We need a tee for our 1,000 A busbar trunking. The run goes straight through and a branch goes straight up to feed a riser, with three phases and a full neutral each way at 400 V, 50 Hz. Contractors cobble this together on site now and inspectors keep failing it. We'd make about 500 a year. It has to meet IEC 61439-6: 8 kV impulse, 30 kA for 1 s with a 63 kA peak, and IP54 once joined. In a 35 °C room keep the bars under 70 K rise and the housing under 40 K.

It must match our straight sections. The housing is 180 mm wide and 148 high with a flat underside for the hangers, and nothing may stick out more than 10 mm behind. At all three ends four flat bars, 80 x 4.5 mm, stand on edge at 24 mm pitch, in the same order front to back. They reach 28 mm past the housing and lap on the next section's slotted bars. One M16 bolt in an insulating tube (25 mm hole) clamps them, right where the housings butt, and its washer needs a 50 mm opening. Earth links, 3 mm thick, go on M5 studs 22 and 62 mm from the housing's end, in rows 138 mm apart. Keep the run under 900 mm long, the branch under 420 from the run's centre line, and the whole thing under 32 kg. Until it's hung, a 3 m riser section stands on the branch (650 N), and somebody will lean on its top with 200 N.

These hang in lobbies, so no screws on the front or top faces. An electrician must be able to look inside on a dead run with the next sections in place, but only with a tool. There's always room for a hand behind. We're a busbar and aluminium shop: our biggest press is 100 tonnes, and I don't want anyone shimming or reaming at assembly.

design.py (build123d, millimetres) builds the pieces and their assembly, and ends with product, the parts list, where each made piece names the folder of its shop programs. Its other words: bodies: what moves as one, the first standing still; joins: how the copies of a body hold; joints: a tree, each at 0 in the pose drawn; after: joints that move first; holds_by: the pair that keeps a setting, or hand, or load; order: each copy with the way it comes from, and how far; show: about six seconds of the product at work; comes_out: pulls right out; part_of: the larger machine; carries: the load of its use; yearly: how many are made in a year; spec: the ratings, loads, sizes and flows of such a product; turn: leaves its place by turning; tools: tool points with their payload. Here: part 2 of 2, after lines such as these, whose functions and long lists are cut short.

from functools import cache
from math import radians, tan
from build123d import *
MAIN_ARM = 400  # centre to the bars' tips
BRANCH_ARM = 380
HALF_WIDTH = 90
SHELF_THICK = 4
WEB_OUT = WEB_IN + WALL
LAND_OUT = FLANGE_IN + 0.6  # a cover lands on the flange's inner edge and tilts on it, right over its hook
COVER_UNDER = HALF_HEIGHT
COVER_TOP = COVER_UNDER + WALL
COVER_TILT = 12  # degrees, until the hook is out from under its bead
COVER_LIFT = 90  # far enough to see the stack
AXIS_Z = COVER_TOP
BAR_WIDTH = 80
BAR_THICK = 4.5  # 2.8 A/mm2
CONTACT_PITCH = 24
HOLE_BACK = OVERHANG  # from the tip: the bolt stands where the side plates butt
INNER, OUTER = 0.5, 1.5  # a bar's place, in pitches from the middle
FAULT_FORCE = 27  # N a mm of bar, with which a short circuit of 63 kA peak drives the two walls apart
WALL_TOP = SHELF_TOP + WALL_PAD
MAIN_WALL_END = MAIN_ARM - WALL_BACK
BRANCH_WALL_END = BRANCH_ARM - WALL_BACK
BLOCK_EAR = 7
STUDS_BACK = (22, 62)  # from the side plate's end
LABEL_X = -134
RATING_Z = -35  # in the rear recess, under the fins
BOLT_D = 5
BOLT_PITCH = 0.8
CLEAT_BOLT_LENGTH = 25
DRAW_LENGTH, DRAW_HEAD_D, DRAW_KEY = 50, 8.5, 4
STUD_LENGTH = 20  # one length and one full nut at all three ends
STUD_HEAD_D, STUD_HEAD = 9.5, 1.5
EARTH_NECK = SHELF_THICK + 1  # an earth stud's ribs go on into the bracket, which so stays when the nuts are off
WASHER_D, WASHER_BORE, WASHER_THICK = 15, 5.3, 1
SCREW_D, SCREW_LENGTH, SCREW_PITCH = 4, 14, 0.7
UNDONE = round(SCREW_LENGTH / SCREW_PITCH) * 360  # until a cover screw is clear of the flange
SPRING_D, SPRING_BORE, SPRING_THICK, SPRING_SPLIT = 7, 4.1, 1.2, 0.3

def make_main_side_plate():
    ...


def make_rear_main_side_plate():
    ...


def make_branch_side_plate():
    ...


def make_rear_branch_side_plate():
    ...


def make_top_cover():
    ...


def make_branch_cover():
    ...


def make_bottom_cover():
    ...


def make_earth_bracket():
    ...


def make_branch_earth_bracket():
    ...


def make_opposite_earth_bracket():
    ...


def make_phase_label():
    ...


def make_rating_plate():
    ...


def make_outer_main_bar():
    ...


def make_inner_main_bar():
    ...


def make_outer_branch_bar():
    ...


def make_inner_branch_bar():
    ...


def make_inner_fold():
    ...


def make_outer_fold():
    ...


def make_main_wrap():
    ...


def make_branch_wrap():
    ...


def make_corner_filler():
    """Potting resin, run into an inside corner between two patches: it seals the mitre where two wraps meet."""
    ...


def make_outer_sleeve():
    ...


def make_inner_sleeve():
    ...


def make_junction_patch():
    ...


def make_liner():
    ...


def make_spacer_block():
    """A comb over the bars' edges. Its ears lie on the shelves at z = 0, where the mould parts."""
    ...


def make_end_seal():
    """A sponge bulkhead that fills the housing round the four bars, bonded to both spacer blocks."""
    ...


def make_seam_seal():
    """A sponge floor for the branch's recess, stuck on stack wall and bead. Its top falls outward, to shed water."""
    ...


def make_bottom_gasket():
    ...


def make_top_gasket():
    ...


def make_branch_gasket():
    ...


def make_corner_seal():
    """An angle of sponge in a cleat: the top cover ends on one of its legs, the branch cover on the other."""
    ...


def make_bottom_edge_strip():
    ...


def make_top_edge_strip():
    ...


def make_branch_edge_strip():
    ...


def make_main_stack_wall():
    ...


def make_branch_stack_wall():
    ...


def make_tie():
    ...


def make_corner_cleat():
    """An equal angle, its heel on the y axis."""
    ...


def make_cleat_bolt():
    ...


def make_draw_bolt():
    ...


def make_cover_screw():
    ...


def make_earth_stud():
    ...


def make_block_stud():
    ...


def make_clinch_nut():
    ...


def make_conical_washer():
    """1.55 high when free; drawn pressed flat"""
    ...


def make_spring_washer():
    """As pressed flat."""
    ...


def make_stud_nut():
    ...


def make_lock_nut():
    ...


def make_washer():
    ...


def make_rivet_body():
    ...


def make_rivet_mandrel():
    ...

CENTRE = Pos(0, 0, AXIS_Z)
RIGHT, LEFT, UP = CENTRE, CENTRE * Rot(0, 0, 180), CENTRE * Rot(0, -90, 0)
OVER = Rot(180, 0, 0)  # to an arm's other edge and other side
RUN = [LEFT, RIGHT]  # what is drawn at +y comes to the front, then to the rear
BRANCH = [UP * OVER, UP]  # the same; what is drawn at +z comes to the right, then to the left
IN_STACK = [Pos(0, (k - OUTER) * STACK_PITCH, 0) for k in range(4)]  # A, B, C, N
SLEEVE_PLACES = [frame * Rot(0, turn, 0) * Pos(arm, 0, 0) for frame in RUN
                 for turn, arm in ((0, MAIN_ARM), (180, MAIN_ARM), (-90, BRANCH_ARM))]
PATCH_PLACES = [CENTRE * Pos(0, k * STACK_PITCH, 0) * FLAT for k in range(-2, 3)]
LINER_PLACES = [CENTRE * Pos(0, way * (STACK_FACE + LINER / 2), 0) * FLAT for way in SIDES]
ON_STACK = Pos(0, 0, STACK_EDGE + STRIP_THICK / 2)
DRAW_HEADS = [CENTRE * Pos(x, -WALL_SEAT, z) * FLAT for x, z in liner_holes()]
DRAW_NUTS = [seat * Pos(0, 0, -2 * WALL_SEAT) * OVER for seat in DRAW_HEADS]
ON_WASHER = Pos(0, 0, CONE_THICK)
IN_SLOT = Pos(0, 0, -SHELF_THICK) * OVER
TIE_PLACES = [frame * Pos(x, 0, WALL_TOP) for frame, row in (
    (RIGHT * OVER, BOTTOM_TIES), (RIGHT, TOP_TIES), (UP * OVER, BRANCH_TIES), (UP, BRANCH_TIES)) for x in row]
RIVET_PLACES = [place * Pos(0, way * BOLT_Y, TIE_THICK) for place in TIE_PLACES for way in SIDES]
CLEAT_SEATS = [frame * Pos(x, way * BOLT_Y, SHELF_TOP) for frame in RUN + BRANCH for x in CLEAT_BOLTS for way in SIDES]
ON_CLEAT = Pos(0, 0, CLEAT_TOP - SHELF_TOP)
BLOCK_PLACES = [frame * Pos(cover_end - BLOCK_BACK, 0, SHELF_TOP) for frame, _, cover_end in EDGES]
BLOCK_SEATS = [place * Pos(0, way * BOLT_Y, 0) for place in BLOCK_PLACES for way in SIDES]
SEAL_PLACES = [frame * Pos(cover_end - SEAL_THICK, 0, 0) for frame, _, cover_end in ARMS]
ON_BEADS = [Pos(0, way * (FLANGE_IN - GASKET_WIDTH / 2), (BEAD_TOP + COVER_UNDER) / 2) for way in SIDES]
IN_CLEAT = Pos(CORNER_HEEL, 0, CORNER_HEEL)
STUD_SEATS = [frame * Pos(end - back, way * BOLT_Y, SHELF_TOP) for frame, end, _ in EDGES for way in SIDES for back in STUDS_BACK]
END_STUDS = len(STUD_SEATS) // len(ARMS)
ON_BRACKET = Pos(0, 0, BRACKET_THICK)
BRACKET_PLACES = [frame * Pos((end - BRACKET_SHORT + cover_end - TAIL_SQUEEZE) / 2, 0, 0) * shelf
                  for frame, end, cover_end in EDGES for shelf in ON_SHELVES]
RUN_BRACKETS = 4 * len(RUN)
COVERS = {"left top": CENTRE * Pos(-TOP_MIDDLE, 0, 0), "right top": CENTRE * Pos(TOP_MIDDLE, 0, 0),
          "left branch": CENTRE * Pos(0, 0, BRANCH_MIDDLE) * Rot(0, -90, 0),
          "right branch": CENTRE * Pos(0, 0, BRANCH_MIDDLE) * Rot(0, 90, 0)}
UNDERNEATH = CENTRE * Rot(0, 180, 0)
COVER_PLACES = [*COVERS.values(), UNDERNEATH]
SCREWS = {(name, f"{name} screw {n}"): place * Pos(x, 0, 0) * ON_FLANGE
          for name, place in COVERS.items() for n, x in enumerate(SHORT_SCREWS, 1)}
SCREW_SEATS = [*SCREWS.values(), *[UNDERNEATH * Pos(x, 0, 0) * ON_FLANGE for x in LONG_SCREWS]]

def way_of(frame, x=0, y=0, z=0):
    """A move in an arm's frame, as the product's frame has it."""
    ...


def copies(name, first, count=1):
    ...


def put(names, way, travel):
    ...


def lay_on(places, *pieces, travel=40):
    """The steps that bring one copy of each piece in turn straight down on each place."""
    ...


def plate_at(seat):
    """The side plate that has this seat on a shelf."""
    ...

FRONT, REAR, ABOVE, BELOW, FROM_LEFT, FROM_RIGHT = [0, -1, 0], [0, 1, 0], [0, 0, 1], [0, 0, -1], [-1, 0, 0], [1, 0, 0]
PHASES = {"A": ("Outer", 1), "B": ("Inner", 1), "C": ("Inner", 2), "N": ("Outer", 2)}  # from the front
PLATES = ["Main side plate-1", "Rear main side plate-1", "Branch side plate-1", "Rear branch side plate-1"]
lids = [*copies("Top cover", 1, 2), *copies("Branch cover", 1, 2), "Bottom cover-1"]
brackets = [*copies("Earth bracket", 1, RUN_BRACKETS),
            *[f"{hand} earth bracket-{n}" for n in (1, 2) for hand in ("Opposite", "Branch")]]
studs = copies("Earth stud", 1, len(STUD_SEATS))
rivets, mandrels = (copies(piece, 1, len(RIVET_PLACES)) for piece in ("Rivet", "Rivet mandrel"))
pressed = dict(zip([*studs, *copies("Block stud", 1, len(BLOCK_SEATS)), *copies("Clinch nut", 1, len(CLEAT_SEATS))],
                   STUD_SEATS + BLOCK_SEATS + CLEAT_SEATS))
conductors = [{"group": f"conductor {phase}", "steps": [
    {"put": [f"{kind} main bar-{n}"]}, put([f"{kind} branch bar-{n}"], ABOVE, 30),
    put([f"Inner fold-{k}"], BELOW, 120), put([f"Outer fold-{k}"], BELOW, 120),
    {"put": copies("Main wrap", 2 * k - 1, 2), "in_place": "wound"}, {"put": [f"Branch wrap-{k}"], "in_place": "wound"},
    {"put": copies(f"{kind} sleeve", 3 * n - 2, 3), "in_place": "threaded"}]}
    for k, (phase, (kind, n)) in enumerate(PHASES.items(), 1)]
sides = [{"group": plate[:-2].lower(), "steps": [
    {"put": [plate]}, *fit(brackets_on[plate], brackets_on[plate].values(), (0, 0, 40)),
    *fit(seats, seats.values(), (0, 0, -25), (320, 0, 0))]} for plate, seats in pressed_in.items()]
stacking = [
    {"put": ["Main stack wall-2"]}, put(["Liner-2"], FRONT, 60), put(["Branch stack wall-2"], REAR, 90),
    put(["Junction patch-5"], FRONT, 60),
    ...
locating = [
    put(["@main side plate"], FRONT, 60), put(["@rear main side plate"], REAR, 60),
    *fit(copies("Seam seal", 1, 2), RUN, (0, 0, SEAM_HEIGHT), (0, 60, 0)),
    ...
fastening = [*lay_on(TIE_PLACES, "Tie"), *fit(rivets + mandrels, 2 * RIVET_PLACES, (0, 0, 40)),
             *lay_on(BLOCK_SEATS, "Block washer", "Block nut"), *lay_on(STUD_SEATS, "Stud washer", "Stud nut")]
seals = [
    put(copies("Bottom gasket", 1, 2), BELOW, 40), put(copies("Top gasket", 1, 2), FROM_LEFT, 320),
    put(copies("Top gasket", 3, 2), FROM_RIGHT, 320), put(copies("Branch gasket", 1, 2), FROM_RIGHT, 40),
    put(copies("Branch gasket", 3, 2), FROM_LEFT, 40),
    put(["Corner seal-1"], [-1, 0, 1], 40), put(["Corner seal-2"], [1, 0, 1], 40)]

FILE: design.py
def front_edge(place):
    """The edge of the flange's land, on which a cover tilts."""
    return [round(v, 3) + 0 for v in (place * Pos(0, -LAND_OUT, COVER_UNDER)).position]


# The cover screws go in with a thread sealant.
closing = [
    *[{**put([lid], way_of(place, z=1), COVER_LIFT), "turn": {"at": front_edge(place), "axis": way_of(place, x=1), "angle": COVER_TILT}}
      for lid, place in zip(lids, COVER_PLACES)],
    *lay_on(SCREW_SEATS, "Spring washer", "Cover screw"),
    put(["Phase label-1"], ABOVE, 20), put(["Rating plate-1"], REAR, 20)]


def opening(kind):
    """Takes a pair of covers off and puts them back."""
    pair = [f"{side} {kind}" for side in ("left", "right")]

    def step(seconds, screws, turn, slide):
        return {"seconds": seconds, "move": {
            **{name: screws for lid, name in SCREWS if lid in pair},
            **{f"{lid} cover.{motion}": to for lid in pair for motion, to in (("turn", turn), ("slide", slide))}}}

    return [step(0.4, UNDONE, 0, 0), step(0.4, UNDONE, COVER_TILT, 0), step(0.8, 0, COVER_TILT, COVER_LIFT),
            step(0.7, UNDONE, COVER_TILT, 0), step(0.3, UNDONE, 0, 0), step(0.4, 0, 0, 0)]


def bought_stud(neck):
    return {"bought": f"press-in stud M{BOLT_D} x {STUD_LENGTH}, ribbed neck {neck} long, head {STUD_HEAD_D}, class 8.8, zinc plated",
            "material": "steel, class 8.8", "finish": "zinc steel", "grams": 3.4,
            "threads": [{"male": True, "d": BOLT_D, "pitch": BOLT_PITCH, "from": [0, 0, -neck], "to": [0, 0, -STUD_LENGTH]}]}


ALUMINIUM, COPPER = "aluminium 6063-T6", "copper ETP"
LAP_JOINT = f"busway lap joint {BAR_WIDTH}x{BAR_THICK}"
BLUE, FILM = "#0b8fbd paint", "#1c6f96 plastic"
LOCK_NUT = {"bought": f"ISO7040 M{BOLT_D}", "finish": "zinc steel"}
CONE = {"bought": "conical spring washer M5, DIN 6796, 5.3 x 11 x 1.2, zinc flake", "material": "spring steel",
        "finish": "zinc steel", "grams": 0.7}
RIVET = {"bought": "steel blind rivet 4.8 x 20, dome, zinc steel, grip 12 to 15", "material": "mild steel",
         "finish": "zinc steel", "set": True}
SLEEVE = {"bought": "heat-shrink busbar sleeve 1 kV, 70/35, wall 0.5, flame-retardant polyolefin, 125 C, blue",
          "material": "cross-linked polyolefin", "finish": FILM, "grams": 14, "flexible": True}


def made(material, finish, *names):
    return {name: {"folder": name.lower().replace(" ", "_"), "material": material, "finish": finish} for name in names}


product = {
    "name": "Busway tee, flatwise, four conductors, 1000 A",
    "yearly": 500,
    "pieces": {
        **made(ALUMINIUM, BLUE, "Main side plate", "Rear main side plate", "Branch side plate", "Rear branch side plate",
               "Top cover", "Branch cover", "Bottom cover"),
        **made(ALUMINIUM, "tin", "Main stack wall", "Branch stack wall", "Corner cleat", "Earth bracket",
               "Branch earth bracket", "Opposite earth bracket"),
        **made(ALUMINIUM, "aluminium", "Tie"),
        **made(COPPER, "tin", "Outer main bar", "Inner main bar", "Outer branch bar", "Inner branch bar"),
        **made("insulation winding", FILM, "Main wrap", "Branch wrap"),  # self-adhesive polyester film, class B
        **made("polyester film", FILM, "Inner fold", "Outer fold"),
        **made("polyester film", "#e8e6dc plastic", "Junction patch", "Liner"),
        **made("cast polyurethane", "black plastic", "Corner filler"),
        **made("BMC", "#3a2420 plastic", "Spacer block"),
        **made("rubber EPDM", "black rubber", "Bottom edge strip", "Top edge strip", "Branch edge strip"),
        # the foam is soft closed-cell EPDM sponge
        **made("foam", "black rubber", "Bottom gasket", "Top gasket", "Branch gasket", "Corner seal", "End seal", "Seam seal"),
        **made("polyester film", "white plastic", "Phase label"),
        **made("aluminium 1050-H14", "aluminium", "Rating plate"),
        "Earth stud": bought_stud(EARTH_NECK), "Block stud": bought_stud(SHELF_THICK),
        "Stud washer": CONE, "Cleat washer": CONE, "Draw washer": CONE,
        "Stud nut": {"bought": f"ISO4032 M{BOLT_D}", "finish": "zinc steel"},
        "Block nut": LOCK_NUT, "Draw nut": LOCK_NUT,
        "Block washer": {"bought": "large or penny washer ISO7093 M5, 15 x 1, zinc steel", "material": "mild steel",
                         "finish": "zinc steel", "grams": 1.2},
        "Draw bolt": {"bought": f"ISO4762 M{BOLT_D}x{DRAW_LENGTH}", "finish": "zinc steel"},
        "Cleat bolt": {"bought": f"ISO4017 M{BOLT_D}x{CLEAT_BOLT_LENGTH}", "finish": "zinc steel"},
        "Clinch nut": {"bought": f"CLINCH M{BOLT_D}", "finish": "zinc steel"},
        "Cover screw": {"bought": f"ISO4762 M{SCREW_D}x{SCREW_LENGTH}", "finish": "zinc steel"},
        "Spring washer": {"bought": "spring lock washer M4, DIN 7980, square section, 4.1 x 7 x 1.2",
                          "material": "spring steel", "finish": "zinc steel", "grams": 0.2},
        "Rivet": {**RIVET, "grams": 2.57}, "Rivet mandrel": {**RIVET, "grams": 1.1},
        "Outer sleeve": SLEEVE, "Inner sleeve": SLEEVE,
    },
    "bodies": {"housing": ["Main side plate-1"],
               "left top cover": ["Top cover-1", "Phase label-1"], "right top cover": ["Top cover-2"],
               "left branch cover": ["Branch cover-1"], "right branch cover": ["Branch cover-2"],
               **{name: [f"Cover screw-{n}", f"Spring washer-{n}"] for n, (_, name) in enumerate(SCREWS, 1)}},
    "joins": [
        # TIG butt welds from both sides into the bevels, right through and dressed flush
        *[[f"{kind} branch bar-{n}", f"{kind} main bar-{n}", "weld"] for kind, n in PHASES.values()],
        # folds, wraps and patches are self-adhesive; the filler bonds as it cures
        *[join for k, (kind, n) in enumerate(PHASES.values(), 1) for join in (
            *[[film, f"{kind} main bar-{n}", "glue"] for film in (f"Inner fold-{k}", *copies("Main wrap", 2 * k - 1, 2))],
            [f"Outer fold-{k}", f"Inner fold-{k}", "glue"], [f"Branch wrap-{k}", f"{kind} branch bar-{n}", "glue"])],
        *[[f"Junction patch-{k}", f"Outer fold-{min(k, 4)}", "glue"] for k in range(1, 6)],
        *[[f"Corner filler-{k}", f"Main wrap-{k}", "glue"] for k in range(1, 9)],
        # the sleeves are shrunk on by heat
        *[[f"{kind} sleeve-{3 * n - 2 + k}", f"{kind} {arm} bar-{n}", "press"]
          for kind, n in PHASES.values() for k, arm in enumerate(("main", "main", "branch"))],
        # gaskets, seam seals and corner seals have an adhesive back
        *[[f"Seam seal-{k}", plate, "glue"] for k, plate in enumerate(PLATES[:2], 1)],
        *[[f"Bottom gasket-{k}", PLATES[n], "glue"] for k, n in enumerate((1, 0), 1)],
        *[[f"Top gasket-{k}", PLATES[n], "glue"] for k, n in enumerate((1, 0, 0, 1), 1)],
        *[[f"Branch gasket-{k}", PLATES[n], "glue"] for k, n in enumerate((3, 2, 2, 3), 1)],
        *[[f"Corner seal-{k}", f"Corner cleat-{k}", "glue"] for k in (1, 2)],
        # an edge strip's adhesive back sticks to all four wraps
        *[[strip, f"Main wrap-{k}", "glue"]
          for strip, k in (("Bottom edge strip-1", 3), ("Top edge strip-1", 3), ("Top edge strip-2", 4))],
        *[[strip, "Branch wrap-2", "glue"] for strip in copies("Branch edge strip", 1, 2)],
        *[[f"End seal-{k // 2 + 1}", f"Spacer block-{k + 1}", "glue"] for k in range(len(BLOCK_PLACES))],
        *[[name, plate_at(seat), "press"] for name, seat in pressed.items()],
        *[[stud, brackets[k // len(STUDS_BACK)], "press"] for k, stud in enumerate(studs)],
        # rivet and mandrel are bought as one; setting swells the rivet round the mandrel's head
        *[[*pair, "crimp"] for pair in zip(rivets, mandrels)],
        ["Phase label-1", "Top cover-1", "glue"], ["Rating plate-1", "Rear main side plate-1", "glue"],
    ],
    # In service nothing moves. For inspection, on a dead run, a cover's two screws are undone; it is then tilted out
    # of its hook and lifted off, also with the next sections in place.
    "joints": [
        *[{"name": name, "type": "screw", "on": f"{lid} cover", "moves": name,
           "at": [round(v, 3) for v in seat.position], "axis": REAR, "pitch": SCREW_PITCH,
           "range": [0, UNDONE], "comes_out": True} for (lid, name), seat in SCREWS.items()],
        *[{"name": f"{name} cover", "type": "turn-slide", "on": "housing", "moves": f"{name} cover",
           "at": front_edge(place), "axis": way_of(place, z=1), "about": way_of(place, x=1),
           "range": {"turn": [0, COVER_TILT], "slide": [0, COVER_LIFT]},
           "after": {f"{name} screw 1": UNDONE, f"{name} screw 2": UNDONE, f"{name} cover.turn": COVER_TILT},
           "comes_out": True, "holds_by": "hand"}
          for name, place in COVERS.items()],
    ],
    "order": [*conductors, *sides, *stacking, *locating, *fastening, *seals, *closing],
    "show": [*opening("top"), *opening("branch")],
    # Supply: 400 V, three phases and neutral, 1000 A, from the adjoining sections. Bars A, B, C and N carry it
    # from end to end and the housing is the earth; there are no wires, and nothing is driven.
    "part_of": "busbar trunking run",
    "carries": [{"on": PLATES[2:], "newtons": 650}],  # a 3 m riser section, until it is hung
    "spec": {
        "size": [2 * MAIN_ARM, 2 * HALF_WIDTH + SPRING_THICK + SCREW_D, AXIS_Z + BRANCH_ARM],
        "grams": 25000,
        # design ratings to IEC 61439-6, not yet type tested
        "volts": 400, "amps": 1000, "hz": 50, "ka": 30, "bil_kv": 8, "watts_lost": 160, "cooling": "AN",
        "ip": 54,  # once joined
        # A short circuit pushes the front and the rear walls apart at the same instant: the draw bolts carry the pair
        # in tension, and nothing reaches the covers or the hangers. Only the front half is listed
        "loads": [{"on": "Main stack wall-1", "newtons": FAULT_FORCE * 2 * MAIN_WALL_END, "way": FRONT},
                  {"on": "Branch stack wall-1", "newtons": FAULT_FORCE * (BRANCH_WALL_END - WALL_TOP), "way": FRONT}],
        "swap": {"pull": BELOW, "grip": "Main side plate-1", "release": "joint bolts", "live": False, "tools": True},
        "mates": [*[[bar, LAP_JOINT, [x, -OUTER * CONTACT_PITCH - BAR_THICK / 2, AXIS_Z + z], FRONT]
                    for bar, x, z in (("Outer main bar-1", HOLE_BACK - MAIN_ARM, 0), ("Outer main bar-1", MAIN_ARM - HOLE_BACK, 0),
                                      ("Outer branch bar-1", 0, BRANCH_ARM - HOLE_BACK))],
                  *[[stud, "M5"] for stud in studs[::END_STUDS]]],  # one of the eight at each end
    },
}

if __name__ == "__main__":
    top_cover, branch_cover = make_top_cover(), make_branch_cover()
    outer_main, inner_main = make_outer_main_bar(), make_inner_main_bar()
    outer_branch, inner_branch = make_outer_branch_bar(), make_inner_branch_bar()
    inner_fold, outer_fold, filler = make_inner_fold(), make_outer_fold(), make_corner_filler()
    main_wrap, branch_wrap = make_main_wrap(), make_branch_wrap()
    outer_sleeve, inner_sleeve = make_outer_sleeve(), make_inner_sleeve()
    patch, liner, main_wall, branch_wall = make_junction_patch(), make_liner(), make_main_stack_wall(), make_branch_stack_wall()
    top_strip, branch_strip = make_top_edge_strip(), make_branch_edge_strip()
    tie, cleat, block, bracket = make_tie(), make_corner_cleat(), make_spacer_block(), make_earth_bracket()
    branch_bracket, opposite_bracket = make_branch_earth_bracket(), make_opposite_earth_bracket()
    end_seal, seam_seal, corner_seal = make_end_seal(), make_seam_seal(), make_corner_seal()
    bottom_gasket, top_gasket, branch_gasket = make_bottom_gasket(), make_top_gasket(), make_branch_gasket()
    stud, block_stud, clinch_nut, cone = make_earth_stud(), make_block_stud(), make_clinch_nut(), make_conical_washer()
    washer, nut, lock_nut = make_washer(), make_stud_nut(), make_lock_nut()
    draw_bolt, cleat_bolt, screw, spring_washer = make_draw_bolt(), make_cleat_bolt(), make_cover_screw(), make_spring_washer()
    rivet_body, mandrel = make_rivet_body(), make_rivet_mandrel()
    assembly = Compound(children=[
        LEFT * make_main_side_plate(),  # Main side plate-1
        RIGHT * make_rear_main_side_plate(),  # Rear main side plate-1
        UP * OVER * make_branch_side_plate(),  # Branch side plate-1
        UP * make_rear_branch_side_plate(),  # Rear branch side plate-1
        *[place * top_cover for place in COVER_PLACES[:2]],  # Top cover
        *[place * branch_cover for place in COVER_PLACES[2:4]],  # Branch cover
        UNDERNEATH * make_bottom_cover(),  # Bottom cover-1
        *[frame * outer_main for frame in RUN],  # Outer main bar
        *[frame * inner_main for frame in RUN],  # Inner main bar
        *[frame * outer_branch for frame in BRANCH],  # Outer branch bar
        *[frame * inner_branch for frame in BRANCH],  # Inner branch bar
        *[place * CENTRE * inner_fold for place in IN_STACK],  # Inner fold
        *[place * CENTRE * outer_fold for place in IN_STACK],  # Outer fold
        *[place * frame * main_wrap for place in IN_STACK for frame in RUN],  # Main wrap
        *[place * UP * branch_wrap for place in IN_STACK],  # Branch wrap
        *[place * frame * filler for place in IN_STACK for frame in RUN],  # Corner filler
        *[place * outer_sleeve for place in SLEEVE_PLACES],  # Outer sleeve
        *[place * inner_sleeve for place in SLEEVE_PLACES],  # Inner sleeve
        *[place * patch for place in PATCH_PLACES],  # Junction patch
        *[place * liner for place in LINER_PLACES],  # Liner
        *[frame * main_wall for frame in RUN],  # Main stack wall
        *[frame * branch_wall for frame in BRANCH],  # Branch stack wall
        RIGHT * OVER * ON_STACK * make_bottom_edge_strip(),  # Bottom edge strip-1
        *[frame * ON_STACK * top_strip for frame in RUN],  # Top edge strip
        *[frame * ON_STACK * branch_strip for frame in BRANCH],  # Branch edge strip
        *[seat * cone for seat in DRAW_HEADS + DRAW_NUTS],  # Draw washer
        *[seat * ON_WASHER * draw_bolt for seat in DRAW_HEADS],  # Draw bolt
        *[seat * ON_WASHER * lock_nut for seat in DRAW_NUTS],  # Draw nut
        *[place * tie for place in TIE_PLACES],  # Tie
        *[place * rivet_body for place in RIVET_PLACES],  # Rivet
        *[place * mandrel for place in RIVET_PLACES],  # Rivet mandrel
        *[frame * Pos(WALL_TOP, 0, WALL_TOP) * cleat for frame in RUN],  # Corner cleat
        *[seat * IN_SLOT * clinch_nut for seat in CLEAT_SEATS],  # Clinch nut
        *[seat * ON_CLEAT * cone for seat in CLEAT_SEATS],  # Cleat washer
        *[seat * ON_CLEAT * ON_WASHER * cleat_bolt for seat in CLEAT_SEATS],  # Cleat bolt
        *[place * block for place in BLOCK_PLACES],  # Spacer block
        *[seat * IN_SLOT * block_stud for seat in BLOCK_SEATS],  # Block stud
        *[seat * Pos(0, 0, BLOCK_EAR) * washer for seat in BLOCK_SEATS],  # Block washer
        *[seat * Pos(0, 0, BLOCK_EAR + WASHER_THICK) * lock_nut for seat in BLOCK_SEATS],  # Block nut
        *[place * end_seal for place in SEAL_PLACES],  # End seal
        *[frame * seam_seal for frame in RUN],  # Seam seal
        *[RIGHT * OVER * place * bottom_gasket for place in ON_BEADS],  # Bottom gasket
        *[frame * place * top_gasket for frame in RUN for place in ON_BEADS],  # Top gasket
        *[frame * place * branch_gasket for frame in BRANCH for place in ON_BEADS],  # Branch gasket
        *[frame * IN_CLEAT * corner_seal for frame in RUN],  # Corner seal
        *[place * bracket for place in BRACKET_PLACES[:RUN_BRACKETS]],  # Earth bracket
        *[place * branch_bracket for place in BRACKET_PLACES[RUN_BRACKETS + 1::2]],  # Branch earth bracket
        *[place * opposite_bracket for place in BRACKET_PLACES[RUN_BRACKETS::2]],  # Opposite earth bracket
        *[seat * IN_SLOT * stud for seat in STUD_SEATS],  # Earth stud
        *[seat * ON_BRACKET * cone for seat in STUD_SEATS],  # Stud washer
        *[seat * ON_BRACKET * ON_WASHER * nut for seat in STUD_SEATS],  # Stud nut
        *[seat * spring_washer for seat in SCREW_SEATS],  # Spring washer
        *[seat * Pos(0, 0, SPRING_THICK) * screw for seat in SCREW_SEATS],  # Cover screw
        CENTRE * Pos(LABEL_X, 0, COVER_TOP) * make_phase_label(),  # Phase label-1
        CENTRE * Pos(0, WEB_OUT, RATING_Z) * Rot(-90, 0, 0) * make_rating_plate(),  # Rating plate-1
    ])
